Our helicopter customers keep asking for a rotary servo in the 2 g class, to tilt the swashplate of single-cell RC machines. They want it for new builds and as a spare, about 200,000 a year, made on our own lines. It moves a push rod by an arm: 60 degrees in 0.08 s, 5 mN·m running (85 g hung from the ball of a 6 mm arm) and 15 mN·m at stall, all at 3.7 V. Pulses of 1 to 2 ms at 50 Hz must give 45 degrees either way, repeating to within 1 degree. The rail runs from 3.3 to 5 V, and the receiver can't sustain more than 0.4 A per servo, even in a jam.

It drops into a 16.4 × 8.4 mm opening, with a notch for the lead 4.4 mm wide and 0.8 mm deep in the middle of one short side. Two 1.4 mm screws, 19.6 mm apart, hold it. The output sits on the centre line, 4 mm from the middle of the opening toward the notch. There's 12 mm of depth below the mounting face, 11 mm above it, and 26 mm of length in all. The arms exist already: 3.9 mm spline, 30 teeth, 1.2 mm centre screw. People push them on with a thumb, so allow 20 N. The lead is at least 100 mm long (black ground, red supply, white signal) with a three-way PicoBlade 51021 plug. Keep it under 3 g with the lead. It flies in halls and parks, in dust and summer damp, but not in rain.

Factory cost should stay under $3.50. We have moulding, including micro-moulding, plus stamping, turning, gear cutting, die cutting, plating and board assembly. Our suppliers cover castings, sintered parts, springs, bearings, magnets, motors, sensors and connectors.

---

**1. From the push rod back to the motor**

At 6 mm, the running torque is 5/6 = 0.83 N in the rod, and stall is 15/6 = 2.5 N. Sixty degrees in 0.08 s is 750°/s, or 125 rpm.

I choose a bought coreless motor, 4 mm across and 8 mm long: 0.2 mN·m at stall, 45,000 rpm, 0.3 A at 3.7 V. Assuming 55 % efficiency through the gears, the ratio must be 15/(0.2 × 0.55) = 136. The motor then turns at 125 × 136 = 17,000 rpm. Under the running load, a third of stall, it could reach about 30,000, which leaves some speed for acceleration.

**2. The motor stands upright**

Laid across the body, an 8 mm motor does not fit between walls 7 mm apart. Laid lengthwise, motor, pinion and angle sensor take 8 + 1.3 + 5.6 = 14.9 mm of the 15 mm inside, and the train needs a crossed-axis gear as well. Upright, the motor uses the depth below the mounting face, all shafts are parallel, and the board fits beside it.

**3. Four wheels on two shafts**

Three equal meshes need 5.1:1 each. With a 10-tooth pinion of module 0.15, that is a 51-tooth wheel, (51 + 2.4) × 0.15 = 8.0 mm across, too big for the 7 mm room. Four meshes fit: 10:42, 12:44, 13:42 and 11:30, or 136:1. After the motor pinion, the gears zigzag between a 0.6 mm steel pin and the output axis, 4.2 mm apart.

The last mesh carries 15 mN·m / 3 mm = 5 N, so it gets module 0.2 and a 2 mm face. I estimate 29 MPa at the root, against acetal's yield of 65. With module 0.15 and a 0.9 mm face, the stress would be about three times as high, past yield.

The wheels have long teeth, because damp spreads the shafts (decision 6). Acetal suits the wheels, as it swells little and runs dry on steel. The lightly loaded motor pinion is nylon, so that unlike plastics meet at the highest speed.

**4. The angle sensor is also a bearing and a thrust post**

A magnet and sensing chip would read the angle without wear, but the output would still need a lower bearing. A 6 mm potentiometer does both jobs, which serves the cost aim. Its 0.8 mm shaft carries the second gear, then enters a flatted socket in the output gear. Two crush ribs there take out the play.

A thumb on the arm pushes down this shaft, through the back of the potentiometer, into two pillars of the bottom cover. Each takes 10 N on about 0.35 mm², or 29 MPa, where PA12 yields at about 40. The second gear carries none of it.

**5. A moulded journal for the side load**

A ball bearing round the output would wear less, but it is one more bought piece in a $3.50 servo. The 4.05 mm neck runs in a 4.10 mm bore of the top cover instead. With 2.5 N at the spline's top and the 5 N tooth force on the same side, the bore carries about 7 N. Over 4.05 × 0.65 mm that is under 3 MPa.

Two lugs on the output meet blocks in the cover at ±70°. The controller allows ±65° at most, so the stops are touched only when something outside forces the arm, or while setting neutral.

**6. Walls of 0.6 mm decide the plastic**

The largest wheel is 6.8 mm across in an 8.2 mm body. ABS would look tidy and stay dry, but I would not plan it below 0.9 mm on our presses. That leaves 6.4 mm inside, and the wheel fouls. Nylon fills 0.6 mm.

The price is swelling. PA6 would grow about 0.7 % in room air, and a long damp summer can double that: 16.2 × 1.014 = 16.43 mm, too long for the opening. The case is therefore PA12, which grows about 0.2 % in room air and 0.5 % when soaked: 16.2 × 1.005 = 16.28 mm.

Seats and teeth are sized for that. In room air the 4.2 mm centres spread by only 0.01 mm. If they were moulded 0.02 mm too close, a backlash of 0.01 mm would all but vanish, so each mesh has 0.02 mm.

The case has three parts: a middle case that holds every shaft centre, and a cover above and below. Three 0.9 mm screws each pass through two parts into the third.

**7. Holding the insides without more screws**

- The motor sits in a sleeve 0.03 mm tight, with a post behind it. Damp eases that grip, so two dabs of flexible adhesive stop it from turning.
- The potentiometer's bush locates it, ribs on its flat clock it, and the pillars clamp it.
- The board lies between ribs and ledges. A 4 mm square of polyester film shields the middle of the potentiometer's back above it.
- A ridge presses 0.15 mm into the 0.7 mm ribbon where it leaves.

**8. The controller spares a trimming step**

On 5 V, a jammed motor would draw 0.3 × 5/3.7 = 0.41 A, over the receiver's limit. The firmware therefore chops the drive to 3.7 V, and cuts it to a fifth after 0.5 s in a jam, with short retries. At its first start the closed servo creeps to both stops and stores their middle as neutral.

**Making, at 200,000 a year**

- Case parts: PA12, injection moulded, 0.5° draft on the main walls. Shaft centres held to 0.02 mm.
- Gears: micro-moulded in three-plate tools, with teeth and bores held to 0.01 mm. Gates under the acetal wheels lie in shallow wells, so a torn gate cannot rub.
- Film: die-cut from adhesive tape. Board: two-layer, 0.8 mm FR4, assembled in house.
- Bought: motor, potentiometer, pin (8 ± 0.1 mm long), washer, screws, wire, plug and contacts.

**Assembly and service**

1. Press the pin into the middle case. Press the pinion on the motor, and the motor into its sleeve. Glue it.
2. Outside the case, stick the film on the potentiometer, then solder the lead and the potentiometer to the board. Program it.
3. Insert this group from below, solder the motor's leads, lay the ribbon in its arch and fit the bottom cover.
4. Set the potentiometer to neutral. Drop on the first, second and third gears, greased, then the washer and the output gear.
5. Fit the top cover and three screws. Let the servo find neutral, then test it.

The servo is replaced whole. The gears can be reached by removing the three screws, but the nylon threads will not stand many openings.

**Check against the brief**

- Opening: met in room air, at 16.23 × 8.22 mm. Soaked, the length is 16.28 mm by the sum, with 0.12 mm to spare; to be tested. The lead's hood, 3.8 mm wide and 0.6 mm proud, enters the notch.
- Holes and output position: met, 19.6 and 4.0 mm as moulded. The 1.8 mm holes absorb the swelling.
- Room: met for the servo, 10.3 mm below, 9.4 above without the arm, 23 over the ears (23.1 swollen). That leaves 1.6 mm over the spline for the arm and its screw head, still to be measured.
- Arm fit: met in diameter and count, 3.9 mm, 30 teeth, with a 0.9 mm pilot for the screw. The brief gives no tooth depth; the 0.12 mm drawn must be checked on an existing arm.
- Lead and plug: met, about 125 mm.
- Mass: estimated at 2.5 g against 3 g, of which the lead is about 0.3 g; to be weighed.
- Stall torque: to be tested. The sum gives 15 mN·m with no margin, and rests on the assumed efficiency; if it falls short, the ratio must rise.
- Running torque and speed: to be tested. The loop gains depend on the rotor's inertia, which I don't know yet and must get from the motor's maker.
- Travel of ±45°: met mechanically, with stops at ±70°. Pulse response: to be tested with the firmware.
- Repeatability: to be tested. Built-in backlash, the pinion's profile shift and soaked centres give the last mesh (0.02 + 0.006 + 0.018)/3 rad = 0.8° of play. The earlier meshes add 0.4°, and centres 0.02 mm too wide another 0.5°. Slack of 0.02 mm in the third gear's bore and about 0.04 mm at the output wheel adds (0.02 + 0.04)/3 rad = 1.1°, so the arm can wander 2.8°, over the 1° allowed. Before release the controller must be shown to return the arm to within 1°, loaded from either side, through the potentiometer, which turns with it free of play. If it can't, a spring must take up the slack.
- Supply and current: 0.3 A at 3.7 V by the motor's rating; chopping on a 5 V rail to be tested, as is running at 3.3 V.
- Thumb push of 20 N: to be tested. The potentiometer must be ordered with a foot that bears 30 N, and no supplier has confirmed one. The shaft's flatted end puts 20/0.32 = 62 MPa on the acetal socket, barely under yield: the shaft must be thicker, or the socket's floor shown to bear it. The pillars' 0.04 mm preload is not in their 29 MPa and must be worked out too.
- Dust and damp: to be tested. Lips and spigots slow dust, but nothing is sealed. At the widest centres the root stress may reach 43 MPa, before any notch effect. A notch factor of 1.5 would bring it to yield, so the root's rounding must be worked out before release.
- Cost: not costed; quotes for the bought parts and our own assembly times must settle it. Moulded gears and journal, the double use of the potentiometer and self-set neutral all serve it.

design.py (build123d, millimetres) builds the pieces and their assembly, and ends with product, the parts list, where each made piece names the folder of its shop programs. Its other words: bodies: what moves as one, the first standing still; joins: how the copies of a body hold; joints: a tree, each at 0 in the pose drawn; stops: copies that meet at the end of a range; couples: gears, screws, belts and cables; cables: drawn only; order: each copy with the way it comes from, and how far; show: about six seconds of the product at work; part_of: the larger machine; yearly: how many are made in a year; spec: the ratings, loads, sizes and flows of such a product; drives: what moves each axis; tools: tool points with their payload. Part 1 of 2:

FILE: design.py
"""Sub-micro rotary servo of the 2 g class: three-part case, four spur meshes, coreless motor, potentiometer and control board."""
import functools
from math import acos, copysign, cos, degrees, radians, sin, tan

from build123d import *


# ---- Case. The origin lies on the output axis, in the bottom face; the lead leaves toward +x.
# Its sizes are those of the dry mouldings. In PA12 they grow 0.2 % in room air and 0.5 % soaked, which every seat and mesh allows for.
LENGTH, WIDTH, CORNER_R = 16.2, 8.2, 0.8
LEAD_END = WIDTH / 2
MOTOR_END = LEAD_END - LENGTH
MIDDLE = LEAD_END - LENGTH / 2
LOWER_SEAM, UPPER_SEAM, ROOF, TOWER_TOP = 4.2, 10.3, 14.4, 16.9
DRAFT, EDGE_R, FOOT_R, BLEND_R = 0.5, 0.15, 0.3, 0.1
WALL = 0.6
INSIDE = WIDTH / 2 - WALL
FIT, SLIP = 0.03, 0.02  # a side at the lips and the tongue, and on the diameter in the bushes of motor and potentiometer
SNUG = 0.01  # a side at the spigots that centre the top cover, and on the diameter in the seats of the two shafts
CLEAR = 0.15  # the gap between faces that must not meet
NIP = 0.04  # by which the posts of the bottom cover press on motor and potentiometer
EAR_SPAN, EAR_ROOT_SPAN, EAR_T, EAR_PITCH, EAR_HOLE, EAR_ROOT_R = 23.0, 19.4, 0.6, 19.6, 1.8, 0.2
BEVEL_L, BEVEL_H = 1.2, 1.0
TOWER_R, LOBE_R, WAIST_R = 4.25, 2.3, 0.8
BOSS_L, BOSS_W, BOSS_H = 2.8, 1.75, 0.7
RING_D, RING_H = 5.6, 0.1
GATE_X, GATE_D, GATE_FLOOR_D, GATE_DEPTH, BOWL_R, NUB_D, NUB_H = -8.9, 2.2, 1.1, 0.45, 1.2, 0.5, 0.15
HOOD_W, HOOD_OUT, HOOD_LAND, HOOD_RAMP, HOOD_FOOT, HOOD_ARCH = 3.8, 0.6, 0.1, 0.5, 1.3, 1.9
SLOT_W, SLOT_FLOOR = 2.3, 1.0
GRIP_W, GRIP_H = 0.4, 0.15  # ridge that squeezes the ribbon by a fifth
DECK_UNDER, SEAT, SPIGOT_H = 9.6, 7.4, 0.4  # gear deck, the mouth of the pocket under it, the spigots on it
SLEEVE_END, MOTOR_PRESS = 5.6, 0.03  # the motor's sleeve, and its grip on the diameter
THRUST_D, THRUST_CUT = 2.6, -0.5  # seat of the second gear, cut back for the first wheel
LIP_H, LIP_CLEAR = 0.5, 2.2  # dust lips at the lower seam, which end short of the corners
RIB_XS, RIB_W, RIB_OUT = (-5.3, 1.8), 0.7, 0.6  # ribs and ledges that trap the board
PILLAR_Y, PILLAR_W = 2.85, 0.9  # two posts behind the potentiometer
WEB_W, INNER_R = 1.8, 0.3  # web under the pin, inside corners
MOUTH, FUNNEL = 0.15, 0.3  # lead-in where the wall is thin, and where there is room
PINION_HOLE_D, POST_D, BEVEL_WALL = 2.3, 1.0, 0.8

# ---- Case screws: two from above at the output end, one from below at the motor end
SCREW_IN, SCREW_HEAD_D, SCREW_HEAD_H, RECESS_R, RECESS_DEPTH = 0.95, 1.6, 0.55, 1.1, 0.7
SCREW_D, SCREW_PITCH, TOP_SCREW_L, BOTTOM_SCREW_L = 0.9, 0.3, 15, 12
CLEARANCE_D, PILOT_D, PILOT_SPARE, SCREW_BOSS_R = 1.05, 0.7, 0.5, 1.1
CROSS_L, CROSS_FOOT, CROSS_W, CROSS_DEPTH, SCREW_TURNS = 1.25, 0.4, 0.28, 0.45, (15, 25)
SCREW_Y = WIDTH / 2 - SCREW_IN
TOP_SCREWS = [(LEAD_END - SCREW_IN, -SCREW_Y), (LEAD_END - SCREW_IN, SCREW_Y)]
BOTTOM_SCREW = (MOTOR_END + SCREW_IN, SCREW_Y)
TOP_SCREW_SEAT = TOWER_TOP - RECESS_DEPTH

# ---- Gear train: 42/10 x 44/12 x 42/13 x 30/11 = 136 to 1, involute, 20 degrees.
# Teeth this fine need micro-moulding: bores, teeth and the journal are held to 0.01, the centres to 0.02.
# Long teeth on the wheels give contact ratios of 1.47, 1.58, 1.52 and 1.45. With every play taken up,
# the centres at their limit and the case swollen, each is still over 1.
FINE_MODULE, LAST_MODULE, PRESSURE_ANGLE = 0.15, 0.2, 20
MOTOR_PINION, FIRST_PINION, SECOND_PINION, THIRD_PINION = 10, 12, 13, 11  # teeth
FIRST_WHEEL, SECOND_WHEEL, THIRD_WHEEL, OUTPUT_WHEEL = 42, 44, 42, 30  # teeth
PINION_SHIFT, ROOT_ROUND = 0.5, 0.3  # in modules
PINION_FORM, WHEEL_FORM = (PINION_SHIFT, 0.95, 1.35), (0, 1.2, 1.2)  # shift, addendum and dedendum, in modules
SECOND_FORM = (-PINION_SHIFT, *WHEEL_FORM[1:])  # the second wheel, shifted in to keep the same centres
BACKLASH = 0.02  # in each mesh; some is left with the centres 0.02 too close
PIN_X = -4.2
MOTOR_X = PIN_X - FINE_MODULE * ((MOTOR_PINION + FIRST_WHEEL) / 2 + PINION_SHIFT)
PIN_D, PIN_L, PIN_FOOT, PIN_PRESS = 0.6, 8, 9.05, 0.02
PIN_L_TOLERANCE = 0.1  # either way: the shortest pin still bears in the top cover, the longest clears the end of its seat
SHAFT_D = 0.8  # the potentiometer's
RUNNING, JOURNAL_PLAY = 0.02, 0.05  # on the diameter, in the gears' bores and round the output's neck
END_PLAY, SECOND_END_PLAY = 0.1, 0.15  # over the gears on the pin and over the output's lugs; over the second gear
FACE, THIRD_FACE, LAST_FACE, PINION_FACE = 0.8, 1.0, 2.0, 1.1
HUB_D, HUB_H = 1.3, 0.15  # on the first gear, under the third
LEAD_IN, TOOTH_LEAD = 0.2, 0.15  # at the gears' bores, and at the upper ends of the pinions' teeth
WELLS, WELL_R, WELL_D, WELL_DEPTH = 3, 1.7, 0.7, 0.1  # the gates lie sunk under each wheel
STAGE = FACE + 2 * END_PLAY  # from wheel to wheel
FIRST_Z = UPPER_SEAM + END_PLAY  # the undersides of the stack follow from here
SECOND_Z, THIRD_Z = FIRST_Z + STAGE, FIRST_Z + 2 * STAGE
WASHER_Z = SECOND_Z + FACE + PINION_FACE
WASHER_BORE, WASHER_D, WASHER_T = 0.85, 1.5, 0.2
OUTPUT_Z = WASHER_Z + WASHER_T + SECOND_END_PLAY
STOP_Z, TOWER_UNDER = OUTPUT_Z + LAST_FACE + END_PLAY, TOWER_TOP - WALL  # the stops hang between these
PINION_Z, PINION_L, PINION_PRESS = 10.15, 1.3, 0.02
SPLINE_TOP, SPLINE_D, SPLINE_TEETH, SPLINE_DEPTH, SPLINE_BEVEL, NECK_D = 19.7, 3.9, 30, 0.12, 0.2, 4.05
ARM_PILOT_D, ARM_PILOT_MOUTH, ARM_PILOT_CONE = 0.9, 1.3, 0.6
ARM_PILOT_DEPTH, SOCKET_DEPTH, KEY_CRUSH, KEY_RIB, KEY_ANGLE = 3.0, 1.85, 0.04, 0.2, 50
TRAVEL, LUG_ANGLE, LUG_R = 70, 20, 2.65  # end stops either side of neutral
SWING, SOFT_LIMIT = 45, 65  # degrees for 0.5 ms of pulse, and the most that the controller allows

# ---- Bought units and the board
MOTOR_D, MOTOR_L, MOTOR_FACE, MOTOR_SHAFT_D, MOTOR_LEAD_Y = 4.0, 8.0, 9.7, 0.7, 1.4
KNURLS, KNURL_H = 8, 0.04  # on the motor's shaft
MOTOR_NOSE_D, MOTOR_NOSE_H, MOTOR_CAP, POT_BACK = 1.6, 0.2, 0.8, 0.6
POT_D, POT_H, POT_FLAT, POT_BUSH_D, POT_BUSH_H, POT_TRACK = 6.0, 2.6, 2.6, 1.4, 1.6, 220
POT_SHAFT_L, POT_SHAFT_FLAT = OUTPUT_Z + SOCKET_DEPTH - DECK_UNDER, 0.2  # its end is the output gear's shoulder
POT_KEY_Y = 1.0  # two crush ribs on the potentiometer's flat
POT_LEG_D, POT_LEG_END = 0.35, 2.8
POT_LEGS = [(2.45, y) for y in (-1.0, 0, 1.0)]  # ground, wiper, supply
FILM_X, FILM_L, FILM_W, FILM_R, FILM_T = -0.3, 4.0, 4.0, 1.0, 0.1
BOARD_FROM, BOARD_TO, BOARD_W, BOARD_NOTCH, BOARD_SLOT = -6.0, 3.35, 6.8, 1.45, 1.2
BOARD_T = 0.8
BOARD_Z = LOWER_SEAM - BOARD_T
BOARD_HOLE_D = 0.5
LEAD_HOLES = [(1.3, y) for y in (-1.6, 0, 1.6)]  # ground, supply, signal
MOTOR_PADS, MOTOR_PAD_L, MOTOR_PAD_W = [(-4.95, y) for y in (-2.45, 2.45)], 1.1, 0.9  # lap pads on the underside

# ---- Lead and plug (Molex PicoBlade 51021-0300 pattern)
WIRE_D = 0.7
MOTOR_WIRE_D = 0.3
PLUG_PITCH, PLUG_L, PLUG_W, PLUG_T = 1.25, 3.8, 4.1, 2.3
FLANGE_W, FLANGE_T, FLANGE_L = 5.5, 3.2, 0.5
CAVITY_W, CAVITY_T, CAVITY_Z = 0.95, 1.3, 0.15
CAVITY_L, CRIMP_L, CRIMP_IN, SOCKET_GRIP = 3.3, 1.5, 0.1, 0.1
KEY_Z, KEY_T, KEY_OUT = -0.45, 0.6, 0.15
LATCH_X, LATCH_L, LATCH_W, LATCH_H = -2.85, 0.9, 0.9, 0.25
PIP_X, PIP_D, PIP_H = -1.8, 0.4, 0.1
PIN_SLOT_Z, PIN_SLOT_W, PIN_SLOT_T, NOTCH_L = 0.3, 0.4, 0.9, 0.3
WINDOW_X, WINDOW_W = -2.6, 0.6
PLUG_AT, PLUG_TURN = (-7.6, -16.8, FLANGE_T / 2), -12
# The coil of the red wire, and the way from it to the white one
COIL = [
    ((6.7, -1.3, 1.2), (0.5, 0.4, -0.8)), ((8.2, -5.1, 1.2), (0.1, 0.0, -1.0)), ((8.0, -7.8, 1.2), (0.1, -0.1, -1.0)),
    ((6.4, -9.7, 1.4), (-0.1, -0.1, -1.0)), ((4.4, -10.8, 2.6), (-0.3, 0.2, -0.7)), ((3.2, -11.2, 4.8), (0.1, 0.9, -0.3)),
    ((3.9, -11.0, 7.8), (0.5, 0.8, -0.3)), ((5.4, -10.6, 10.0), (0.5, 0.6, -0.6)), ((7.5, -10.2, 11.1), (0.1, 0.6, -0.8)),
    ((10.0, -9.9, 11.1), (-0.3, 0.6, -0.8)), ((11.8, -10.1, 9.8), (-0.5, 0.7, -0.5)), ((12.7, -10.6, 7.2), (-0.3, 0.9, -0.3)),
    ((12.2, -11.1, 3.9), (-0.2, 1.0, -0.3)), ((10.3, -11.7, 1.9), (-0.2, 0.9, -0.4)), ((7.9, -12.4, 1.2), (-0.2, 0.9, -0.3)),
    ((5.5, -12.9, 2.2), (-0.2, 0.9, -0.3)), ((3.6, -13.4, 4.2), (-0.2, 0.9, -0.3)), ((2.9, -13.4, 7.0), (-0.1, 0.9, -0.3)),
    ((4.0, -12.9, 10.2), (-0.1, 0.9, -0.4)), ((7.2, -12.5, 13.1), (0.0, 0.9, -0.4)), ((10.8, -12.7, 13.7), (0.1, 0.9, -0.4)),
    ((13.2, -13.7, 11.7), (0.1, 0.9, -0.3)), ((13.4, -14.8, 7.8), (0.3, 0.9, -0.2)), ((11.3, -15.1, 3.6), (0.2, 0.9, -0.4)),
    ((8.3, -15.2, 2.6), (0.0, 0.9, -0.3)), ((5.9, -15.1, 3.7), (0.2, 1.0, 0.0)), ((4.7, -14.9, 6.7), (0.5, 0.9, 0.0)),
    ((5.5, -14.9, 10.1), (0.5, 0.8, -0.2)), ((7.9, -15.4, 13.1), (0.4, 0.9, -0.1)), ((11.1, -17.2, 14.4), (0.6, 0.8, 0.1)),
    ((12.9, -19.4, 13.3), (0.8, 0.5, -0.1)), ((13.0, -21.3, 10.7), (0.7, 0.6, -0.3)), ((10.9, -21.9, 6.9), (0.6, 0.7, -0.3)),
    ((7.7, -20.9, 4.1), (0.4, 0.9, 0.0)), ((4.7, -19.5, 2.9), (0.4, 0.9, 0.2)), ((1.2, -18.1, 2.4), (0.2, 0.9, 0.3)),
    ((-2.9, -17.4, 1.9), (0.1, 0.9, 0.3)),
]

STANDING = (Align.CENTER, Align.CENTER, Align.MIN)
HANGING = (Align.CENTER, Align.CENTER, Align.MAX)


def level(z):
    return Plane.XY.offset(z)


def polar(radius, angle):
    return radius * cos(radians(angle)), radius * sin(radians(angle))


def edges_at(shape, z):
    return shape.edges().filter_by(lambda e: abs(e.bounding_box().min.Z - z) < 1e-3 and e.bounding_box().size.Z < 1e-3)


def drafted(sketch, height, angle=DRAFT):
    """Prisms on a level sketch that narrow away from it; a negative height hangs down."""
    way, prisms = Vector(0, 0, height).normalized(), []
    for face in sketch.faces():
        with BuildPart() as prism:
            extrude(face, abs(height), dir=way)
            sides = prism.faces().filter_by(lambda f: abs(f.normal_at().Z) < 0.5)
            draft(sides, Plane(face.center(), z_dir=way), angle)
        prisms.append(prism.part)
    return prisms


def blend(prism, z, radius):
    """The fillet round a prism where it rises from a level face; it runs out at the rounded edges of the case."""
    with BuildPart() as cove:
        with Locations((MIDDLE, 0, z)):
            Box(2 * EAR_SPAN, 2 * WIDTH, radius, align=HANGING)
        add(prism)
        fillet(edges_at(cove, z).filter_by(lambda e: abs(e.center().Y) < WIDTH - 1 and abs(e.center().X - MIDDLE) < EAR_SPAN - 1), radius)
        with Locations((MIDDLE, 0, z)):
            Box(EAR_SPAN, WIDTH - 3 * EDGE_R, 2 * radius, align=STANDING, mode=Mode.INTERSECT)
    return cove.part


def end_bevel(inner, outer, top, drop):
    """The ring that bevels the upper end of teeth, from one radius out to another."""
    with BuildPart() as ring:
        with BuildSketch(Plane.XZ):
            Polygon((inner, top), (outer, top - drop), (outer, top), align=None)
        revolve(axis=Axis.Z)
    return ring.part


def case_outline(z):
    with BuildSketch(level(z)) as outline:
        with Locations((MIDDLE, 0)):
            RectangleRounded(LENGTH, WIDTH, CORNER_R)
    return outline.sketch


def tower_outline():
    with BuildSketch(level(UPPER_SEAM)) as tower:
        Circle(TOWER_R)
        with Locations((PIN_X, 0)):
            Circle(LOBE_R)
        Rectangle(LEAD_END + 1, 2 * TOWER_R, align=(Align.MIN, Align.CENTER))
        add(case_outline(0), mode=Mode.INTERSECT)
        fillet(tower.vertices().filter_by(lambda v: PIN_X < v.X < 0), WAIST_R)
    return tower.sketch


def ear_outline():
    with BuildSketch(level(UPPER_SEAM)) as ears:
        with BuildLine():
            ends = [ThreePointArc((MIDDLE + way * EAR_ROOT_SPAN / 2, -WIDTH / 2), (MIDDLE + way * EAR_SPAN / 2, 0),
                                  (MIDDLE + way * EAR_ROOT_SPAN / 2, WIDTH / 2)) for way in (-1, 1)]
            Line(ends[0] @ 0, ends[1] @ 0)
            Line(ends[0] @ 1, ends[1] @ 1)
        make_face()
    return ears.sketch


def corners(screws, radius, z=0):
    """The corners of the case that lie within a radius of these screws, carried out past the walls."""
    with BuildSketch(level(z)) as patches:
        for x, y in screws:
            with Locations((x + (1 if x > MIDDLE else -1), y + (1 if y > 0 else -1))):
                RectangleRounded(2 * radius + 2, 2 * radius + 2, radius)
    return patches.sketch


def room_outline(z):
    """The inside of the middle case and of the bottom cover, with its three screw bosses."""
    with BuildSketch(level(z)) as room:
        with Locations((MIDDLE, 0)):
            Rectangle(LENGTH - 2 * WALL, 2 * INSIDE)
        add(corners([*TOP_SCREWS, BOTTOM_SCREW], SCREW_BOSS_R), mode=Mode.SUBTRACT)
        fillet(room.vertices().filter_by(lambda v: abs(v.Y) > INSIDE - FIT or abs(v.X - MIDDLE) > LENGTH / 2 - WALL - FIT), INNER_R)
    return room.sketch


def gear_room_outline(z, inset=0):
    """The inside of the top cover: round about the output, with one screw boss at the motor end."""
    half = INSIDE - inset
    with BuildSketch(level(z)) as room:
        Rectangle(-MOTOR_END - WALL - inset, 2 * half, align=(Align.MAX, Align.CENTER))
        Circle(half)
        add(corners([BOTTOM_SCREW], SCREW_BOSS_R + inset), mode=Mode.SUBTRACT)
        fillet(room.vertices().filter_by(lambda v: v.X < PIN_X and (abs(v.Y) > half - FIT or v.X < MOTOR_END + WALL + inset + FIT)), INNER_R - inset)
    return room.sketch


def coring_outline():
    """Four pockets under the deck, between the walls, the two sockets and the ribs that tie them."""
    with BuildSketch(level(SEAT)) as coring:
        Rectangle(-MOTOR_END - WALL - 2 * FIT, 2 * (INSIDE - 2 * FIT), align=(Align.MAX, Align.CENTER))
        Circle((POT_D + CLEAR) / 2 + WALL, mode=Mode.SUBTRACT)
        with Locations((MOTOR_X, 0)):
            Circle(MOTOR_D / 2 + WALL + FIT, mode=Mode.SUBTRACT)
            Rectangle(LENGTH, WEB_W, mode=Mode.SUBTRACT)
            Rectangle(WALL, WIDTH, mode=Mode.SUBTRACT)
        with Locations((BOTTOM_SCREW[0] + SCREW_BOSS_R + 2 * FIT, 0)):
            Rectangle(LENGTH, WIDTH, align=(Align.MAX, Align.MIN), mode=Mode.SUBTRACT)
        fillet(coring.vertices(), INNER_R)
    return coring.sketch


def hollow(outline, depth):
    """A drafted room with a rounded floor."""
    with BuildPart() as room:
        add(drafted(outline, depth))
        fillet(edges_at(room, outline.center().Z + depth), EDGE_R)
    return room.part


def lip_outline(z, grow=0):
    """Three tongues on the inner half of the wall: both sides and the motor end."""
    depth = WALL / 2 - FIT + grow
    with BuildSketch(level(z)) as lips:
        with Locations((MIDDLE, INSIDE + (depth - grow) / 2), (MIDDLE, -INSIDE - (depth - grow) / 2)):
            Rectangle(LENGTH - 2 * LIP_CLEAR + 2 * grow, depth + grow)
        with Locations((MOTOR_END + WALL - (depth - grow) / 2, 0)):
            Rectangle(depth + grow, WIDTH - 2 * LIP_CLEAR + 2 * grow)
    return lips.sketch


def rib_outline(z):
    with BuildSketch(level(z)) as ribs:
        with Locations([(x, side * (INSIDE - RIB_OUT / 2 + EDGE_R / 2)) for x in RIB_XS for side in (-1, 1)]):
            Rectangle(RIB_W, RIB_OUT + EDGE_R)
    return ribs.sketch


def pillar_outline(z, width, reach):
    """Two round-nosed fingers, from the sides toward the output axis."""
    with BuildSketch(level(z)) as fingers:
        with Locations((0, PILLAR_Y), (0, -PILLAR_Y)):
            Circle(width / 2)
        with Locations((0, (PILLAR_Y + reach) / 2), (0, -(PILLAR_Y + reach) / 2)):
            Rectangle(width, reach - PILLAR_Y)
    return fingers.sketch


def hood_outline():
    with BuildSketch(level(LOWER_SEAM)) as hood:
        with Locations((LEAD_END + FIT, 0)):
            Rectangle(HOOD_OUT - FIT, HOOD_W, align=(Align.MIN, Align.CENTER))
        fillet(hood.vertices().group_by(Axis.X)[-1], EDGE_R)
    return hood.sketch


def flatted(diameter, flat, z):
    """A circle with a flat that lies so far from its centre, toward -x."""
    with BuildSketch(level(z)) as section:
        Circle(diameter / 2)
        with Locations((-flat, 0)):
            Rectangle(diameter, diameter, align=(Align.MAX, Align.CENTER), mode=Mode.SUBTRACT)
    return section.sketch


def sectors(radius, half_angle, z):
    """Two opposite sectors about the x axis, outside the output's neck."""
    with BuildSketch(level(z)) as fans:
        for centre in (0, 180):
            with BuildLine():
                inner, outer = (CenterArc((0, 0), r, centre - half_angle, 2 * half_angle) for r in (NECK_D / 2 - CLEAR, radius))
                Line(inner @ 0, outer @ 0)
                Line(inner @ 1, outer @ 1)
            make_face()
    return fans.sketch


def ridges(radius, count, size, z, start=0, spread=360):
    """Right-angled ridges round the z axis, centred on a radius; their tips lie one size to either side of it."""
    with BuildSketch(level(z)) as ring:
        with PolarLocations(radius, count, start, spread):
            RegularPolygon(size, 4)
    return ring.sketch


def tooth_radii(module, teeth, form):
    """Root and tip."""
    shift, addendum, dedendum = form
    return module * (teeth / 2 + shift - dedendum), module * (teeth / 2 + shift + addendum)


def gear_outline(module, teeth, form, z, turn=0):
    """Involute spur teeth with round roots; the first is centred on +x, or so many degrees past it."""
    pitch, pressure = module * teeth / 2, radians(PRESSURE_ANGLE)
    base, (root, tip) = pitch * cos(pressure), tooth_radii(module, teeth, form)

    def half_tooth(radius):
        roll = acos(min(base / radius, 1))
        at_pitch = (2 * form[0] * module * tan(pressure) - BACKLASH / 2) / (2 * pitch)
        return 90 / teeth + degrees(at_pitch + tan(pressure) - pressure - tan(roll) + roll)

    foot = root + ROOT_ROUND * module
    start = max(base, foot)
    flank = [start + (tip - start) * (k / 4) ** 1.5 for k in range(5)]
    with BuildSketch(level(z)) as outline:
        with BuildLine():
            for k in range(teeth):
                centre, gap = turn + k * 360 / teeth, turn + (k + 0.5) * 360 / teeth
                for side in (-1, 1):
                    for radii in (flank[:3], flank[2:]):
                        ThreePointArc(*[polar(r, centre + side * half_tooth(r)) for r in radii])
                    if foot < base:
                        Line(*[polar(r, centre + side * half_tooth(base)) for r in (foot, base)])
                Line(polar(tip, centre - half_tooth(tip)), polar(tip, centre + half_tooth(tip)))
                ThreePointArc(polar(foot, centre + half_tooth(foot)), polar(root, gap), polar(foot, 2 * gap - centre - half_tooth(foot)))
        make_face()
    return outline.sketch


def pinion_teeth(module, teeth, z, top):
    """The bevel at their upper ends leads the wheel into mesh, and leaves a small thrust face."""
    root, tip = tooth_radii(module, teeth, PINION_FORM)
    with BuildPart() as pinion:
        extrude(gear_outline(module, teeth, PINION_FORM, z), top - z)
        add(end_bevel(root - SLIP, tip + SLIP, top, TOOTH_LEAD), mode=Mode.SUBTRACT)
    return pinion.part


def wheel_teeth(module, teeth, face, form=WHEEL_FORM):
    """A wheel with a gap on the x axis. A ring of wells in its underside keeps the torn gates below the face."""
    with BuildPart() as wheel:
        extrude(gear_outline(module, teeth, form, 0, 180 / teeth), face)
        with PolarLocations(WELL_R, WELLS):
            Cone(WELL_D / 2, WELL_D / 2 - WELL_DEPTH, WELL_DEPTH, align=STANDING, mode=Mode.SUBTRACT)
    return wheel.part


def spline_outline(z):
    """The round-toothed spline that takes the arm."""
    step, tip = 360 / SPLINE_TEETH, SPLINE_D / 2
    with BuildSketch(level(z)) as outline:
        with BuildLine():
            for k in range(SPLINE_TEETH):
                for centre, crest in ((k * step, tip), ((k + 0.5) * step, tip - SPLINE_DEPTH)):
                    ThreePointArc(polar(tip - SPLINE_DEPTH / 2, centre - step / 4), polar(crest, centre), polar(tip - SPLINE_DEPTH / 2, centre + step / 4))
        make_face()
    return outline.sketch


@functools.cache
def make_top_cover():
    with BuildPart() as cover:
        # Gear case, bevelled at the motor end, and its two-lobed tower
        box, turret = drafted(case_outline(UPPER_SEAM), ROOF - UPPER_SEAM), drafted(tower_outline(), TOWER_TOP - UPPER_SEAM)
        add(box)
        with BuildSketch(Plane.XZ):
            Polygon((MOTOR_END, ROOF - BEVEL_H), (MOTOR_END + BEVEL_L, ROOF), (MOTOR_END, ROOF), align=None)
        extrude(amount=WIDTH, both=True, mode=Mode.SUBTRACT)
        fillet(cover.edges().filter_by(lambda e: e.bounding_box().min.Z > ROOF - BEVEL_H - EDGE_R), EDGE_R)
        with BuildPart() as tower:
            add(turret)
            extrude(corners(TOP_SCREWS, RECESS_R, TOP_SCREW_SEAT), RECESS_DEPTH, mode=Mode.SUBTRACT)
            fillet(edges_at(tower, TOWER_TOP), EDGE_R)
        extrude(corners(TOP_SCREWS, RECESS_R, TOP_SCREW_SEAT), RECESS_DEPTH, mode=Mode.SUBTRACT)
        with BuildPart():
            add(blend(turret, ROOF, BLEND_R))
            split(bisect_by=Plane.YZ, keep=Keep.BOTTOM)

        # Mounting ears
        with BuildPart() as ears:
            add(drafted(ear_outline(), EAR_T))
            fillet(edges_at(ears, UPPER_SEAM + EAR_T), EDGE_R)
        add(blend(box, UPPER_SEAM + EAR_T, EAR_ROOT_R))
        with Locations((MIDDLE - EAR_PITCH / 2, 0, UPPER_SEAM), (MIDDLE + EAR_PITCH / 2, 0, UPPER_SEAM)):
            Cylinder(EAR_HOLE / 2, EAR_T, align=STANDING, mode=Mode.SUBTRACT)

        # Ring round the output, and the oblong boss over the gear pin
        with Locations((0, 0, TOWER_TOP)):
            Cylinder(RING_D / 2, RING_H, align=STANDING)
        boss_x = PIN_X - (BOSS_L - BOSS_W) / 2
        with BuildSketch(level(TOWER_TOP)):
            with Locations((boss_x, 0)):
                SlotOverall(BOSS_L, BOSS_W)
        extrude(amount=BOSS_H, taper=2 * DRAFT)
        fillet(edges_at(cover, TOWER_TOP + BOSS_H), EDGE_R)
        fillet(edges_at(cover, TOWER_TOP).filter_by(lambda e: abs(e.center().Y) < BOSS_W and -BOSS_L / 2 - SLIP < e.center().X - boss_x < BOSS_L / 2 + SLIP), BLEND_R)

        # Gear room, bevelled under the bevel, with the wall carried under the dimple
        with BuildPart(mode=Mode.SUBTRACT):
            add(drafted(gear_room_outline(UPPER_SEAM), ROOF - WALL - UPPER_SEAM))
            with BuildSketch(Plane.XZ):
                Polygon((MOTOR_END, ROOF - BEVEL_H - BEVEL_WALL), (MOTOR_END + BEVEL_L, ROOF - BEVEL_WALL),
                        (MOTOR_END + BEVEL_L + INNER_R, ROOF - WALL), (MOTOR_END, ROOF - WALL), align=None)
            extrude(amount=WIDTH, both=True, mode=Mode.SUBTRACT)
            with Locations((GATE_X, 0, ROOF - WALL)):
                Cone(GATE_FLOOR_D / 2 + INNER_R, GATE_D / 2 + EDGE_R, GATE_DEPTH, align=HANGING, mode=Mode.SUBTRACT)
        with Locations((0, 0, ROOF - WALL)):
            Cylinder(INSIDE - 2 * FIT, STOP_Z - ROOF + WALL, align=STANDING, mode=Mode.SUBTRACT)
        with Locations((PIN_X, 0, ROOF - WALL)):
            Cylinder(LOBE_R - WALL - 2 * FIT, TOWER_TOP - ROOF, align=STANDING, mode=Mode.SUBTRACT)
        # Tracks of the two lugs; the blocks left between them are the stops
        extrude(sectors(LUG_R + CLEAR, TRAVEL + LUG_ANGLE / 2, STOP_Z), TOWER_UNDER - STOP_Z, mode=Mode.SUBTRACT)
        # Journal of the output's neck, which takes the side load before the potentiometer's shaft does
        journal = (NECK_D + JOURNAL_PLAY) / 2
        with Locations((0, 0, STOP_Z)):
            Cylinder(journal, TOWER_TOP + RING_H - STOP_Z, align=STANDING, mode=Mode.SUBTRACT)
            Cone(journal + MOUTH, journal, MOUTH, align=STANDING, mode=Mode.SUBTRACT)
        # Blind seat that shuts the gear pin in
        with Locations((PIN_X, 0, TOWER_UNDER)):
            Cylinder((PIN_D + SNUG) / 2, PIN_FOOT + PIN_L + CLEAR - TOWER_UNDER, align=STANDING, mode=Mode.SUBTRACT)
            Cone(PIN_D / 2 + MOUTH, PIN_D / 2, MOUTH, align=STANDING, mode=Mode.SUBTRACT)

        # Dished dimple with a rounded rim and a nub, in the low roof
        with BuildSketch(Plane.XZ.shift_origin((GATE_X, 0, ROOF))):
            with BuildLine():
                bowl = RadiusArc((GATE_D / 2, 0), (GATE_FLOOR_D / 2, -GATE_DEPTH), BOWL_R)
                Polyline(bowl @ 1, (0, -GATE_DEPTH), (0, 0), bowl @ 0)
            make_face()
        revolve(axis=Axis((GATE_X, 0, 0), (0, 0, 1)), mode=Mode.SUBTRACT)
        fillet(edges_at(cover, ROOF).filter_by(GeomType.CIRCLE).filter_by(lambda e: abs(e.arc_center.X - GATE_X) < SLIP), EDGE_R)
        with Locations((GATE_X, 0, ROOF - GATE_DEPTH)):
            Cone(NUB_D / 2 + NUB_H / 2, NUB_D / 2, NUB_H, align=STANDING)

        with Locations([(x, y, UPPER_SEAM) for x, y in TOP_SCREWS]):
            Cylinder(CLEARANCE_D / 2, TOP_SCREW_SEAT - UPPER_SEAM, align=STANDING, mode=Mode.SUBTRACT)
        with Locations((*BOTTOM_SCREW, UPPER_SEAM)):
            Cylinder(PILOT_D / 2, RECESS_DEPTH + BOTTOM_SCREW_L + PILOT_SPARE - UPPER_SEAM, align=STANDING, mode=Mode.SUBTRACT)
            Cone(CLEARANCE_D / 2, PILOT_D / 2, MOUTH, align=STANDING, mode=Mode.SUBTRACT)
    return cover.part


@functools.cache
def make_middle_case():
    with BuildPart() as case:
        add(drafted(case_outline(LOWER_SEAM), UPPER_SEAM - LOWER_SEAM))
        fillet(edges_at(case, UPPER_SEAM), BLEND_R)
        # A spigot at each end of the deck centres the top cover; the second and the first gear rest on bosses
        extrude(gear_room_outline(UPPER_SEAM, SNUG), SPIGOT_H)
        chamfer(edges_at(case, UPPER_SEAM + SPIGOT_H), LEAD_IN)
        with Locations((0, 0, UPPER_SEAM)):
            Cylinder(THRUST_D / 2, SECOND_Z - UPPER_SEAM, align=STANDING)
        with Locations((THRUST_CUT, 0, UPPER_SEAM)):
            Box(THRUST_CUT - MOTOR_X, WIDTH, SECOND_Z - UPPER_SEAM, align=(Align.MAX, Align.CENTER, Align.MIN), mode=Mode.SUBTRACT)
        with Locations((PIN_X, 0, UPPER_SEAM)):
            Cylinder(WEB_W / 2, FIRST_Z - UPPER_SEAM, align=STANDING)

        # Room for the board, the coring between the sockets, and lips with a lead-in
        add(drafted(room_outline(LOWER_SEAM), SEAT - LOWER_SEAM), mode=Mode.SUBTRACT)
        extrude(coring_outline(), DECK_UNDER - SEAT, mode=Mode.SUBTRACT)
        add(drafted(rib_outline(DECK_UNDER), LOWER_SEAM - DECK_UNDER))
        with BuildPart() as lips:
            extrude(lip_outline(LOWER_SEAM), -LIP_H)
            tips = edges_at(lips, LOWER_SEAM - LIP_H)
            chamfer(tips.group_by(Axis.X)[0] + tips.group_by(Axis.Y)[0] + tips.group_by(Axis.Y)[-1], MOUTH)

        # Motor sleeve: a plain seat without draft centres and grips half the length of the can
        with BuildSketch(level(SEAT), mode=Mode.PRIVATE) as sleeve:
            with Locations((MOTOR_X, 0)):
                Circle(MOTOR_D / 2 + WALL)
        add(drafted(sleeve.sketch, SLEEVE_END - SEAT))
        seat = (MOTOR_D - MOTOR_PRESS) / 2
        with Locations((MOTOR_X, 0, SLEEVE_END)):
            Cylinder(seat, MOTOR_FACE - SLEEVE_END, align=STANDING, mode=Mode.SUBTRACT)
            Cone(seat + FUNNEL, seat, FUNNEL, align=STANDING, mode=Mode.SUBTRACT)
            Cylinder(PINION_HOLE_D / 2, UPPER_SEAM + SPIGOT_H - SLEEVE_END, align=STANDING, mode=Mode.SUBTRACT)
        # Pocket of the potentiometer: its bush is the pilot, and two crush ribs on its flat clock it without play
        extrude(flatted(POT_D + CLEAR, POT_FLAT + CLEAR / 2, SEAT), DECK_UNDER - SEAT, mode=Mode.SUBTRACT)
        with BuildSketch(level(SEAT)):
            with Locations([(KEY_CRUSH - POT_FLAT - KEY_RIB, side * POT_KEY_Y) for side in (-1, 1)]):
                RegularPolygon(KEY_RIB, 4)
        extrude(amount=DECK_UNDER - SEAT)
        with Locations((0, 0, DECK_UNDER)):
            Cylinder((POT_BUSH_D - SNUG) / 2, SECOND_Z - DECK_UNDER, align=STANDING, mode=Mode.SUBTRACT)
            Cone(POT_BUSH_D / 2 + FUNNEL, POT_BUSH_D / 2 - SLIP, FUNNEL, align=STANDING, mode=Mode.SUBTRACT)
        # Blind seat of the gear pin
        with Locations((PIN_X, 0, FIRST_Z)):
            Cylinder((PIN_D - PIN_PRESS) / 2, FIRST_Z - PIN_FOOT, align=HANGING, mode=Mode.SUBTRACT)
            Cone(PIN_D / 2 - SLIP, PIN_D / 2 + MOUTH, MOUTH, align=HANGING, mode=Mode.SUBTRACT)
        with Locations([(x, y, LOWER_SEAM) for x, y in (*TOP_SCREWS, BOTTOM_SCREW)]):
            Cylinder(CLEARANCE_D / 2, UPPER_SEAM - LOWER_SEAM, align=STANDING, mode=Mode.SUBTRACT)

        # Hood over the lead, ramped to the wall
        with BuildPart():
            add(drafted(hood_outline(), HOOD_RAMP))
            with Locations((LEAD_END, 0, LOWER_SEAM)):
                Box(2 * EDGE_R, HOOD_W - 2 * SLIP, HOOD_RAMP, align=STANDING)
            with BuildSketch(Plane.XZ):
                Polygon((LEAD_END + HOOD_OUT, LOWER_SEAM + HOOD_LAND), (LEAD_END + HOOD_OUT, LOWER_SEAM + HOOD_RAMP), (LEAD_END - FIT, LOWER_SEAM + HOOD_RAMP), align=None)
            extrude(amount=HOOD_W, both=True, mode=Mode.SUBTRACT)
        add(drafted(hood_outline(), HOOD_FOOT - LOWER_SEAM))
        # Its tongue shuts the slot in the bottom cover
        with BuildSketch(level(LOWER_SEAM), mode=Mode.PRIVATE) as tongue:
            with Locations((LEAD_END, 0)):
                Rectangle(2 * WALL, SLOT_W - 2 * FIT)
            with Locations((LEAD_END + EDGE_R, 0)):
                Rectangle(WALL, SLOT_W, align=(Align.MIN, Align.CENTER), mode=Mode.SUBTRACT)
        add(drafted(tongue.sketch, SLOT_FLOOR + WIRE_D - LOWER_SEAM))
        # The cheeks of its arch hold the ribbon in line while the bottom cover goes on
        with BuildSketch(Plane.YZ.offset(LEAD_END)) as arch:
            with Locations((0, SLOT_FLOOR)):
                Trapezoid(SLOT_W + 2 * CLEAR, HOOD_ARCH - SLOT_FLOOR, 80, align=(Align.CENTER, Align.MIN))
            fillet(arch.vertices().group_by(Axis.Y)[-1], EDGE_R)
        extrude(amount=2 * HOOD_OUT, mode=Mode.SUBTRACT)
        # Strain relief: the case screws press this ridge into the ribbon
        with BuildSketch(Plane.XZ):
            with Locations((LEAD_END - WALL / 2, SLOT_FLOOR + WIRE_D)):
                Trapezoid(GRIP_W, GRIP_H, 60, rotation=180, align=(Align.CENTER, Align.MIN))
        extrude(amount=3 * WIRE_D / 2, both=True)
    return case.part


@functools.cache
def make_bottom_cover():
    with BuildPart() as cover:
        add(drafted(case_outline(LOWER_SEAM), -LOWER_SEAM))
        fillet(edges_at(cover, 0), FOOT_R)
        add(hollow(room_outline(LOWER_SEAM), WALL - LOWER_SEAM), mode=Mode.SUBTRACT)
        # The floor steps up over the screw's recess
        with BuildSketch(level(WALL)):
            add(corners([BOTTOM_SCREW], RECESS_R + WALL))
            with Locations((MIDDLE, 0)):
                Rectangle(LENGTH - WALL, WIDTH - WALL, mode=Mode.INTERSECT)
        extrude(amount=RECESS_DEPTH)
        extrude(corners([BOTTOM_SCREW], RECESS_R), RECESS_DEPTH, mode=Mode.SUBTRACT)
        # Ledges under the board, and the post that keeps the motor in its sleeve
        add(drafted(rib_outline(WALL), BOARD_Z - CLEAR - WALL))
        with Locations((MOTOR_X, 0, WALL)):
            Cone(POST_D / 2, POST_D / 2 - FIT, MOTOR_FACE - MOTOR_L + NIP - WALL, align=STANDING)
        # Two pillars clamp the potentiometer to the deck and take every push on the spline.
        # Their bevelled tips enter the middle case first and guide the cover onto its lips
        pillar_top = DECK_UNDER - POT_H + NIP
        with BuildPart() as pillars:
            add(drafted(pillar_outline(WALL, PILLAR_W, INSIDE), pillar_top - WALL))
            tips = edges_at(pillars, pillar_top).group_by(Axis.Y)
            chamfer(tips[0] + tips[-1], FUNNEL)
        add(drafted(pillar_outline(WALL, PILLAR_W - 2 * SLIP, INSIDE + EDGE_R), LOWER_SEAM - LIP_H - CLEAR - WALL))
        # Rebates for the lips
        extrude(lip_outline(LOWER_SEAM, 2 * SLIP), -LIP_H - CLEAR, mode=Mode.SUBTRACT)
        # Slot for the lead, with a funnel behind the hood for ribbon and tongue
        with BuildSketch(Plane.YZ.offset(LEAD_END - 2 * WALL)):
            with Locations((0, SLOT_FLOOR)):
                Trapezoid(SLOT_W - 2 * FIT, LOWER_SEAM - SLOT_FLOOR, 90 + DRAFT, align=(Align.CENTER, Align.MIN))
            with Locations((0, LOWER_SEAM)):
                Trapezoid(SLOT_W + 2 * FUNNEL, 2 * FUNNEL, 60, rotation=180, align=(Align.CENTER, Align.MIN))
        extrude(amount=3 * WALL, mode=Mode.SUBTRACT)

        with Locations((*BOTTOM_SCREW, RECESS_DEPTH)):
            Cylinder(CLEARANCE_D / 2, LOWER_SEAM, align=STANDING, mode=Mode.SUBTRACT)
        with Locations([(x, y, LOWER_SEAM) for x, y in TOP_SCREWS]):
            Cylinder(PILOT_D / 2, LOWER_SEAM - TOP_SCREW_SEAT + TOP_SCREW_L + PILOT_SPARE, align=HANGING, mode=Mode.SUBTRACT)
            Cone(PILOT_D / 2, CLEARANCE_D / 2, MOUTH, align=HANGING, mode=Mode.SUBTRACT)
    return cover.part


def running_bore(shaft, height):
    with BuildPart() as bore:
        radius = (shaft + RUNNING) / 2
        Cylinder(radius, height, align=STANDING)
        Cone(radius + LEAD_IN, radius, LEAD_IN, align=STANDING)
    return bore.part


@functools.cache
def make_reduction_gear():
    """The first gear of the train, free on the pin"""
    with BuildPart() as gear:
        add(wheel_teeth(FINE_MODULE, FIRST_WHEEL, FACE))
        add(pinion_teeth(FINE_MODULE, FIRST_PINION, FACE, THIRD_Z - FIRST_Z - HUB_H))
        Cylinder(HUB_D / 2, THIRD_Z - FIRST_Z, align=STANDING)
        add(running_bore(PIN_D, THIRD_Z - FIRST_Z), mode=Mode.SUBTRACT)
    return gear.part


@functools.cache
def make_second_gear():
    """Free on the potentiometer's shaft"""
    with BuildPart() as gear:
        add(wheel_teeth(FINE_MODULE, SECOND_WHEEL, FACE, SECOND_FORM))
        add(pinion_teeth(FINE_MODULE, SECOND_PINION, FACE, WASHER_Z - SECOND_Z))
        add(running_bore(SHAFT_D, WASHER_Z - SECOND_Z), mode=Mode.SUBTRACT)
    return gear.part


@functools.cache
def make_third_gear():
    """Free on the pin, with the coarse pinion that drives the output"""
    height = TOWER_UNDER - END_PLAY - THIRD_Z
    with BuildPart() as gear:
        add(wheel_teeth(FINE_MODULE, THIRD_WHEEL, THIRD_FACE))
        add(pinion_teeth(LAST_MODULE, THIRD_PINION, THIRD_FACE, height))
        add(running_bore(PIN_D, height), mode=Mode.SUBTRACT)
    return gear.part


@functools.cache
def make_output_gear():
    neck_top, top = TOWER_TOP + RING_H - OUTPUT_Z, SPLINE_TOP - OUTPUT_Z
    with BuildPart() as gear:
        # Wheel, and two stop lugs that share a twist by hand; their tops keep the gear down
        add(wheel_teeth(LAST_MODULE, OUTPUT_WHEEL, LAST_FACE))
        extrude(sectors(LUG_R, LUG_ANGLE / 2, LAST_FACE), TOWER_UNDER - END_PLAY - OUTPUT_Z - LAST_FACE)
        with Locations((0, 0, LAST_FACE)):
            Cylinder(NECK_D / 2, neck_top - LAST_FACE, align=STANDING)
        chamfer(edges_at(gear, neck_top), (NECK_D - SPLINE_D) / 3)
        extrude(spline_outline(neck_top), top - neck_top)
        add(end_bevel(SPLINE_D / 2 - SPLINE_BEVEL, SPLINE_D / 2 + SLIP, top, SPLINE_BEVEL), mode=Mode.SUBTRACT)
        with Locations((0, 0, top)):
            Cylinder(ARM_PILOT_D / 2, ARM_PILOT_DEPTH, align=HANGING, mode=Mode.SUBTRACT)
            Cone(ARM_PILOT_D / 2, ARM_PILOT_MOUTH / 2, ARM_PILOT_CONE, align=HANGING, mode=Mode.SUBTRACT)
        # Socket: its floor stops on the end of the potentiometer's shaft, which leaves the second gear its end play.
        # Two crush ribs hold the flats together, so the feedback has no play
        extrude(flatted(SHAFT_D + RUNNING, POT_SHAFT_FLAT, 0), SOCKET_DEPTH, mode=Mode.SUBTRACT)
        extrude(ridges(SHAFT_D / 2 - KEY_CRUSH + KEY_RIB, 2, KEY_RIB, 0, -KEY_ANGLE, 4 * KEY_ANGLE), SOCKET_DEPTH)
        Cone(SHAFT_D / 2 + LEAD_IN, POT_SHAFT_FLAT - SLIP, 2 * LEAD_IN, align=STANDING, mode=Mode.SUBTRACT)
    return gear.part


@functools.cache
def make_motor_pinion():
    bore = MOTOR_SHAFT_D - PINION_PRESS
    with BuildPart() as pinion:
        add(pinion_teeth(FINE_MODULE, MOTOR_PINION, 0, PINION_L))
        Cylinder(bore / 2, PINION_L, align=STANDING, mode=Mode.SUBTRACT)
        Cone(bore / 2 + LEAD_IN / 2, bore / 2, LEAD_IN, align=STANDING, mode=Mode.SUBTRACT)
    return pinion.part


def make_gear_pin():
    with BuildPart() as pin:
        Cylinder(PIN_D / 2, PIN_L, align=STANDING)
        chamfer(pin.edges().filter_by(GeomType.CIRCLE), LEAD_IN / 2)
    return pin.part


def make_thrust_washer():
    with BuildPart() as washer:
        Cylinder(WASHER_D / 2, WASHER_T, align=STANDING)
        Cylinder(WASHER_BORE / 2, WASHER_T, align=STANDING, mode=Mode.SUBTRACT)
    return washer.part


def make_motor():
    """Can and end cap of the coreless motor, hanging from its front face"""
    with BuildPart() as motor:
        Cylinder(MOTOR_D / 2, MOTOR_L, align=HANGING)
        fillet(edges_at(motor, 0), 0.2)
        chamfer(edges_at(motor, -MOTOR_L), 0.1)
        Cylinder(MOTOR_NOSE_D / 2, MOTOR_NOSE_H, align=STANDING)
        with Locations((0, 0, MOTOR_CAP - MOTOR_L)):
            Cylinder((MOTOR_SHAFT_D + SLIP) / 2, MOTOR_L, align=STANDING, mode=Mode.SUBTRACT)
    return motor.part


def make_motor_rotor():
    """Only the shaft, without the winding"""
    with BuildPart() as rotor:
        with Locations((0, 0, MOTOR_CAP - MOTOR_L)):
            Cylinder(MOTOR_SHAFT_D / 2, PINION_Z + PINION_L - MOTOR_FACE + MOTOR_L - MOTOR_CAP, align=STANDING)
        chamfer(rotor.edges().filter_by(GeomType.CIRCLE), LEAD_IN / 2)
        # Straight knurl under the pinion
        extrude(ridges(MOTOR_SHAFT_D / 2 - KNURL_H, KNURLS, 2 * KNURL_H, PINION_Z + CLEAR - MOTOR_FACE), PINION_L - 2 * CLEAR)
    return rotor.part

def make_potentiometer():
    """Body with its clocking flat, bush and three pointed legs, hanging from its front face"""
    with BuildPart() as pot:
        extrude(flatted(POT_D, POT_FLAT, 0), -POT_H)
        chamfer(edges_at(pot, 0), 0.3)
        Cylinder(POT_BUSH_D / 2, POT_BUSH_H, align=STANDING)
        with Locations((0, 0, POT_BACK - POT_H)):
            Cylinder((SHAFT_D + SLIP) / 2, POT_BUSH_H + POT_H, align=STANDING, mode=Mode.SUBTRACT)
        with Locations([(x, y, -POT_H) for x, y in POT_LEGS]):
            Cylinder(POT_LEG_D / 2, DECK_UNDER - POT_H - POT_LEG_END, align=HANGING)
        chamfer(edges_at(pot, POT_LEG_END - DECK_UNDER), POT_LEG_D / 3)
    return pot.part


def make_potentiometer_shaft():
    """Its foot stands on the back plate of the body, so end thrust passes the wiper by"""
    with BuildPart() as shaft:
        with Locations((0, 0, POT_BACK - POT_H)):
            Cylinder(SHAFT_D / 2, POT_SHAFT_L + POT_H - POT_BACK, align=STANDING)
        chamfer(shaft.edges().filter_by(GeomType.CIRCLE), SHAFT_D / 16)
        with Locations((-POT_SHAFT_FLAT, 0, WASHER_Z + WASHER_T - DECK_UNDER)):
            Box(SHAFT_D, SHAFT_D, POT_SHAFT_L, align=(Align.MAX, Align.CENTER, Align.MIN), mode=Mode.SUBTRACT)
    return shaft.part


def make_insulating_film():
    """Self-adhesive patch between the back of the potentiometer and the board"""
    with BuildPart() as film:
        with BuildSketch():
            RectangleRounded(FILM_L, FILM_W, FILM_R)
        extrude(amount=FILM_T)
    return film.part


def board_outline():
    """Notched round the two screw bosses at the lead end and round the two pillars"""
    with BuildSketch() as outline:
        with Locations(((BOARD_FROM + BOARD_TO) / 2, 0)):
            Rectangle(BOARD_TO - BOARD_FROM, BOARD_W)
        with Locations((BOARD_TO, BOARD_W / 2), (BOARD_TO, -BOARD_W / 2)):
            RectangleRounded(2 * BOARD_NOTCH, 2 * BOARD_NOTCH, SCREW_BOSS_R, mode=Mode.SUBTRACT)
        add(pillar_outline(0, BOARD_SLOT, WIDTH / 2), mode=Mode.SUBTRACT)
    return outline.sketch


def make_control_board():
    with BuildPart() as board:
        extrude(board_outline(), BOARD_T)
        with Locations(*POT_LEGS, *LEAD_HOLES):
            Cylinder(BOARD_HOLE_D / 2, BOARD_T, align=STANDING, mode=Mode.SUBTRACT)
    return board.part


def case_screw(length):
    """Thread-forming pan-head screw with a cross recess; the origin is under the head."""
    with BuildPart() as screw:
        Cylinder(SCREW_HEAD_D / 2, SCREW_HEAD_H, align=STANDING)
        fillet(edges_at(screw, SCREW_HEAD_H), 0.2)
        Cylinder(SCREW_D / 2, length, align=HANGING)
        chamfer(edges_at(screw, -length), 0.2)
        for plane in (Plane.XZ, Plane.YZ):
            with BuildSketch(plane):
                floor = SCREW_HEAD_H - CROSS_DEPTH
                Polygon((-CROSS_L / 2, SCREW_HEAD_H), (-CROSS_FOOT / 2, floor), (CROSS_FOOT / 2, floor), (CROSS_L / 2, SCREW_HEAD_H), align=None)
            extrude(amount=CROSS_W / 2, both=True, mode=Mode.SUBTRACT)
        with Locations((0, 0, SCREW_HEAD_H)):
            Cone(CROSS_FOOT / 4, CROSS_FOOT, CROSS_DEPTH, align=HANGING, mode=Mode.SUBTRACT)
    return screw.part


def make_top_screw():
    return case_screw(TOP_SCREW_L)


def make_bottom_screw():
    return case_screw(BOTTOM_SCREW_L)


def make_plug_housing():
    """The wires enter the flange at x = 0; the mating face looks toward -x."""
    ways = [-PLUG_PITCH, 0, PLUG_PITCH]
    with BuildPart() as plug:
        with BuildSketch(Plane.YZ):
            RectangleRounded(FLANGE_W, FLANGE_T, 0.4)
        extrude(amount=-FLANGE_L)
        fillet(plug.edges().group_by(Axis.X)[-1], 0.1)
        with BuildSketch(Plane.YZ):
            RectangleRounded(PLUG_W, PLUG_T, 0.15)
            # Polarising ribs
            with Locations((0, KEY_Z)):
                RectangleRounded(PLUG_W + 2 * KEY_OUT, KEY_T, 0.1)
        extrude(amount=-PLUG_L)
        # Latch bump, sloped all round, and the pip of the housing's gate
        with BuildSketch(level(PLUG_T / 2)):
            with Locations((LATCH_X, 0)):
                Rectangle(LATCH_L, LATCH_W)
        extrude(amount=LATCH_H, taper=45)
        with Locations((PIP_X, 0, PLUG_T / 2)):
            Cone(PIP_D / 2, PIP_D / 4, PIP_H, align=STANDING)
        with Locations([(0, y, CAVITY_Z) for y in ways]):
            Box(CAVITY_L, CAVITY_W, CAVITY_T, align=(Align.MAX, Align.CENTER, Align.CENTER), mode=Mode.SUBTRACT)
        # Pin slots with their lead-in notches, and the windows of the contact lances
        with Locations([(-PLUG_L, y, PIN_SLOT_Z) for y in ways]):
            Box(2 * (PLUG_L - CAVITY_L), PIN_SLOT_W, PIN_SLOT_T, mode=Mode.SUBTRACT)
        with Locations([(-PLUG_L, y, PLUG_T / 2) for y in ways]):
            Box(2 * NOTCH_L, PIN_SLOT_W, PIN_SLOT_T, mode=Mode.SUBTRACT)
        with Locations([(WINDOW_X, y, 0) for y in ways]):
            Box(WINDOW_W, WINDOW_W, PLUG_T / 2, align=HANGING, mode=Mode.SUBTRACT)
    return plug.part


def make_plug_contact():
    """Crimp barrel, box socket and lance, along -x from the wire's entry."""
    catch, floor = WINDOW_X + WINDOW_W / 2 - SLIP, FIT - CAVITY_T / 2
    with BuildPart() as contact:
        with BuildSketch(Plane.YZ.offset(-CRIMP_IN)):
            Circle(CAVITY_W / 2 - FIT)
            Circle(WIRE_D / 2, mode=Mode.SUBTRACT)
        extrude(amount=CRIMP_IN - CRIMP_L)
        with BuildSketch(Plane.YZ.offset(-CRIMP_L)):
            RectangleRounded(CAVITY_W - 2 * SLIP, CAVITY_T - 2 * SLIP, EDGE_R)
        extrude(amount=CRIMP_L - CAVITY_L)
        with Locations((-CAVITY_L, 0, PIN_SLOT_Z - CAVITY_Z)):
            Box(2 * CRIMP_L, PIN_SLOT_W - SOCKET_GRIP, PIN_SLOT_T - SOCKET_GRIP, mode=Mode.SUBTRACT)
        with BuildSketch(Plane.XZ):
            Polygon((WINDOW_X - WINDOW_W / 3, floor), (catch, floor - WINDOW_W / 2), (catch, floor), align=None)
        extrude(amount=WINDOW_W / 3, both=True)
    return contact.part


PLUG_PLACE = Location(PLUG_AT, (0, 0, PLUG_TURN))
CONTACT_PLACES = [PLUG_PLACE * Location((0, way * PLUG_PITCH, CAVITY_Z)) for way in (-1, 0, 1)]


def heading(before, here, after):
    return ((here - before).normalized() + (after - here).normalized()).normalized()


def lead_wire(way, finish):
    """One core of the ribbon, from its hole in the board to its contact: way is -1 for black, 0 for red and 1 for white."""
    height, hole, contact = SLOT_FLOOR + WIRE_D / 2, Vector(*LEAD_HOLES[way + 1], BOARD_Z), CONTACT_PLACES[way + 1]
    slot = Vector(hole.X + BOARD_Z - height, way * WIRE_D, height)
    mouth, into_plug = Vector(LEAD_END + HOOD_OUT, way * WIRE_D, height), -contact.x_axis.direction
    spine = [Vector(mouth.X, 0, height), *(Vector(point) for point, _ in COIL), CONTACT_PLACES[1].position]
    route = [(hole, Vector(0, slot.Y - hole.Y, height - BOARD_Z).normalized()), (slot, (1, 0, 0)), (mouth, (1, 0, 0))]
    for before, here, after, (_, across) in zip(spine, spine[1:], spine[2:], COIL):
        along, across = heading(before, here, after), Vector(across)
        route.append((here + (across - along * along.dot(across)).normalized() * way * WIRE_D, along))
    route += [(contact.position, into_plug), (contact.position + into_plug * CRIMP_L, into_plug)]
    return {"d": WIRE_D, "finish": finish, "through": [["case", list(point), list(along)] for point, along in route]}


def motor_wire(pad, finish):
    """A flying lead of the motor: down from the end cap, round in a loop, and along its pad under the board."""
    (x, y), cap, bend = pad, MOTOR_FACE - MOTOR_L, 3 * MOTOR_WIRE_D
    start, lap, riser = copysign(MOTOR_LEAD_Y, y), BOARD_Z - MOTOR_WIRE_D / 2, x - MOTOR_PAD_L / 2 - bend
    route = [((MOTOR_X, start, cap), (0, 0, -1)), (((MOTOR_X + riser) / 2, (start + y) / 2, cap - bend), (riser - MOTOR_X, y - start, 0)),
             ((riser, y, cap), (0, 0, 1)), ((riser, y, lap - bend), (0, 0, 1)), ((riser + bend, y, lap), (1, 0, 0)), ((x, y, lap), (1, 0, 0))]
    return {"d": MOTOR_WIRE_D, "finish": finish, "through": [["case", list(point), list(along)] for point, along in route]}


if __name__ == "__main__":
    top_screw, contact = make_top_screw(), make_plug_contact()
    assembly = Compound(children=[
        Location((0, 0, 0)) * make_middle_case(),  # Middle case-1
        Location((0, 0, 0)) * make_top_cover(),  # Top cover-1
        Location((0, 0, 0)) * make_bottom_cover(),  # Bottom cover-1
        Location((0, 0, OUTPUT_Z)) * make_output_gear(),  # Output gear-1
        Location((PIN_X, 0, THIRD_Z)) * make_third_gear(),  # Third gear-1
        Location((PIN_X, 0, FIRST_Z)) * make_reduction_gear(),  # Reduction gear-1
        Location((0, 0, SECOND_Z), (0, 0, 180)) * make_second_gear(),  # Second gear-1
        Location((MOTOR_X, 0, PINION_Z)) * make_motor_pinion(),  # Motor pinion-1
        Location((PIN_X, 0, PIN_FOOT)) * make_gear_pin(),  # Gear pin-1
        Location((0, 0, WASHER_Z)) * make_thrust_washer(),  # Thrust washer-1
        Location((MOTOR_X, 0, MOTOR_FACE)) * make_motor(),  # Motor-1
        Location((MOTOR_X, 0, MOTOR_FACE)) * make_motor_rotor(),  # Motor rotor-1
        Location((0, 0, DECK_UNDER)) * make_potentiometer(),  # Potentiometer-1
        Location((0, 0, DECK_UNDER)) * make_potentiometer_shaft(),  # Potentiometer shaft-1
        Location((FILM_X, 0, DECK_UNDER - POT_H - FILM_T)) * make_insulating_film(),  # Insulating film-1
        Location((0, 0, BOARD_Z)) * make_control_board(),  # Control board-1
        *[Location((x, y, TOP_SCREW_SEAT), (0, 0, turn)) * top_screw for (x, y), turn in zip(TOP_SCREWS, SCREW_TURNS)],  # Top screw
        Location((*BOTTOM_SCREW, RECESS_DEPTH), (180, 0, 0)) * make_bottom_screw(),  # Bottom screw-1
        PLUG_PLACE * make_plug_housing(),  # Plug housing-1
        *[place * contact for place in CONTACT_PLACES],  # Plug contact
    ])

MOTOR = "coreless DC motor 0408, 3.7 V 0.3 A stall, 0.2 mN m, 45000 rpm, knurled 0.7 mm shaft, with two leads"
POTENTIOMETER = f"servo potentiometer 5k linear, 6 mm, {POT_TRACK} degrees, flatted shaft {SHAFT_D} x {POT_SHAFT_L:.1f} with a thrust foot for 30 N"
PLUG = "Molex PicoBlade 51021-0300 plug, 3 ways, 1.25 mm, 1 A, with 50079 crimp contacts"
RATED_TORQUE, STALL_TORQUE, ARM = 0.005, 0.015, 6
UP, DOWN = [0, 0, 1], [0, 0, -1]


def screw_entry(length):
    return {"bought": f"thread-forming screw for plastics {SCREW_D}x{length}, cross-recessed pan head", "material": "steel", "finish": "nickel",
            "threads": [{"male": True, "d": SCREW_D, "pitch": -SCREW_PITCH, "from": [0, 0, 0], "to": [0, 0, -length]}]}


product = {
    "name": "Sub-micro RC helicopter servo",
    "yearly": 200000,
    "part_of": "RC helicopter",
    "pieces": {
        "Top cover": {"folder": "top_cover", "material": "PA12", "finish": "#1e1f20 plastic"},
        "Middle case": {"folder": "middle_case", "material": "PA12", "finish": "#1e1f20 plastic"},
        "Bottom cover": {"folder": "bottom_cover", "material": "PA12", "finish": "#1e1f20 plastic"},
        # Acetal: at stall the last two meshes bear 29 MPa at the root, and 43 with the centres at their widest, against a yield of 65
        "Output gear": {"folder": "output_gear", "material": "acetal (POM)", "finish": "white plastic"},
        "Third gear": {"folder": "third_gear", "material": "acetal (POM)", "finish": "white plastic"},
        "Second gear": {"folder": "second_gear", "material": "acetal (POM)", "finish": "white plastic"},
        "Reduction gear": {"folder": "reduction_gear", "material": "acetal (POM)", "finish": "white plastic"},
        # The fastest mesh bears only 5 MPa, and runs nylon on acetal
        "Motor pinion": {"folder": "motor_pinion", "material": "PA6", "finish": "white plastic"},
        "Insulating film": {"folder": "insulating_film", "material": "PET", "finish": "clear"},
        "Control board": {"folder": "control_board", "material": "FR4", "finish": "green plastic"},
        "Gear pin": {"bought": f"hardened and ground dowel pin {PIN_D} x {PIN_L}, length +/-{PIN_L_TOLERANCE}", "material": "stainless steel 420", "finish": "steel"},
        "Thrust washer": {"bought": f"nylon shim washer {WASHER_BORE} x {WASHER_D} x {WASHER_T}", "material": "PA6", "finish": "white plastic"},
        "Motor": {"bought": MOTOR, "material": "steel", "finish": "nickel", "grams": 0.53},
        "Motor rotor": {"bought": MOTOR, "material": "steel", "finish": "steel", "grams": 0.03},
        "Potentiometer": {"bought": POTENTIOMETER, "material": "PBT-GF30", "finish": "#2f5d8a plastic", "grams": 0.14},
        "Potentiometer shaft": {"bought": POTENTIOMETER, "material": "steel", "finish": "steel", "grams": 0.03},
        "Top screw": screw_entry(TOP_SCREW_L),
        "Bottom screw": screw_entry(BOTTOM_SCREW_L),
        "Plug housing": {"bought": PLUG, "material": "PA6", "finish": "white plastic", "grams": 0.03},
        "Plug contact": {"bought": PLUG, "material": "phosphor bronze", "finish": "tin", "grams": 0.01},
    },
    "bodies": {
        "case": ["Middle case-1"],
        # The washer floats on the shaft, in the end play between the second gear and the output gear
        "output": ["Output gear-1", "Potentiometer shaft-1", "Thrust washer-1"],
        "third gear": ["Third gear-1"],
        "second gear": ["Second gear-1"],
        "first gear": ["Reduction gear-1"],
        "rotor": ["Motor rotor-1", "Motor pinion-1"],
    },
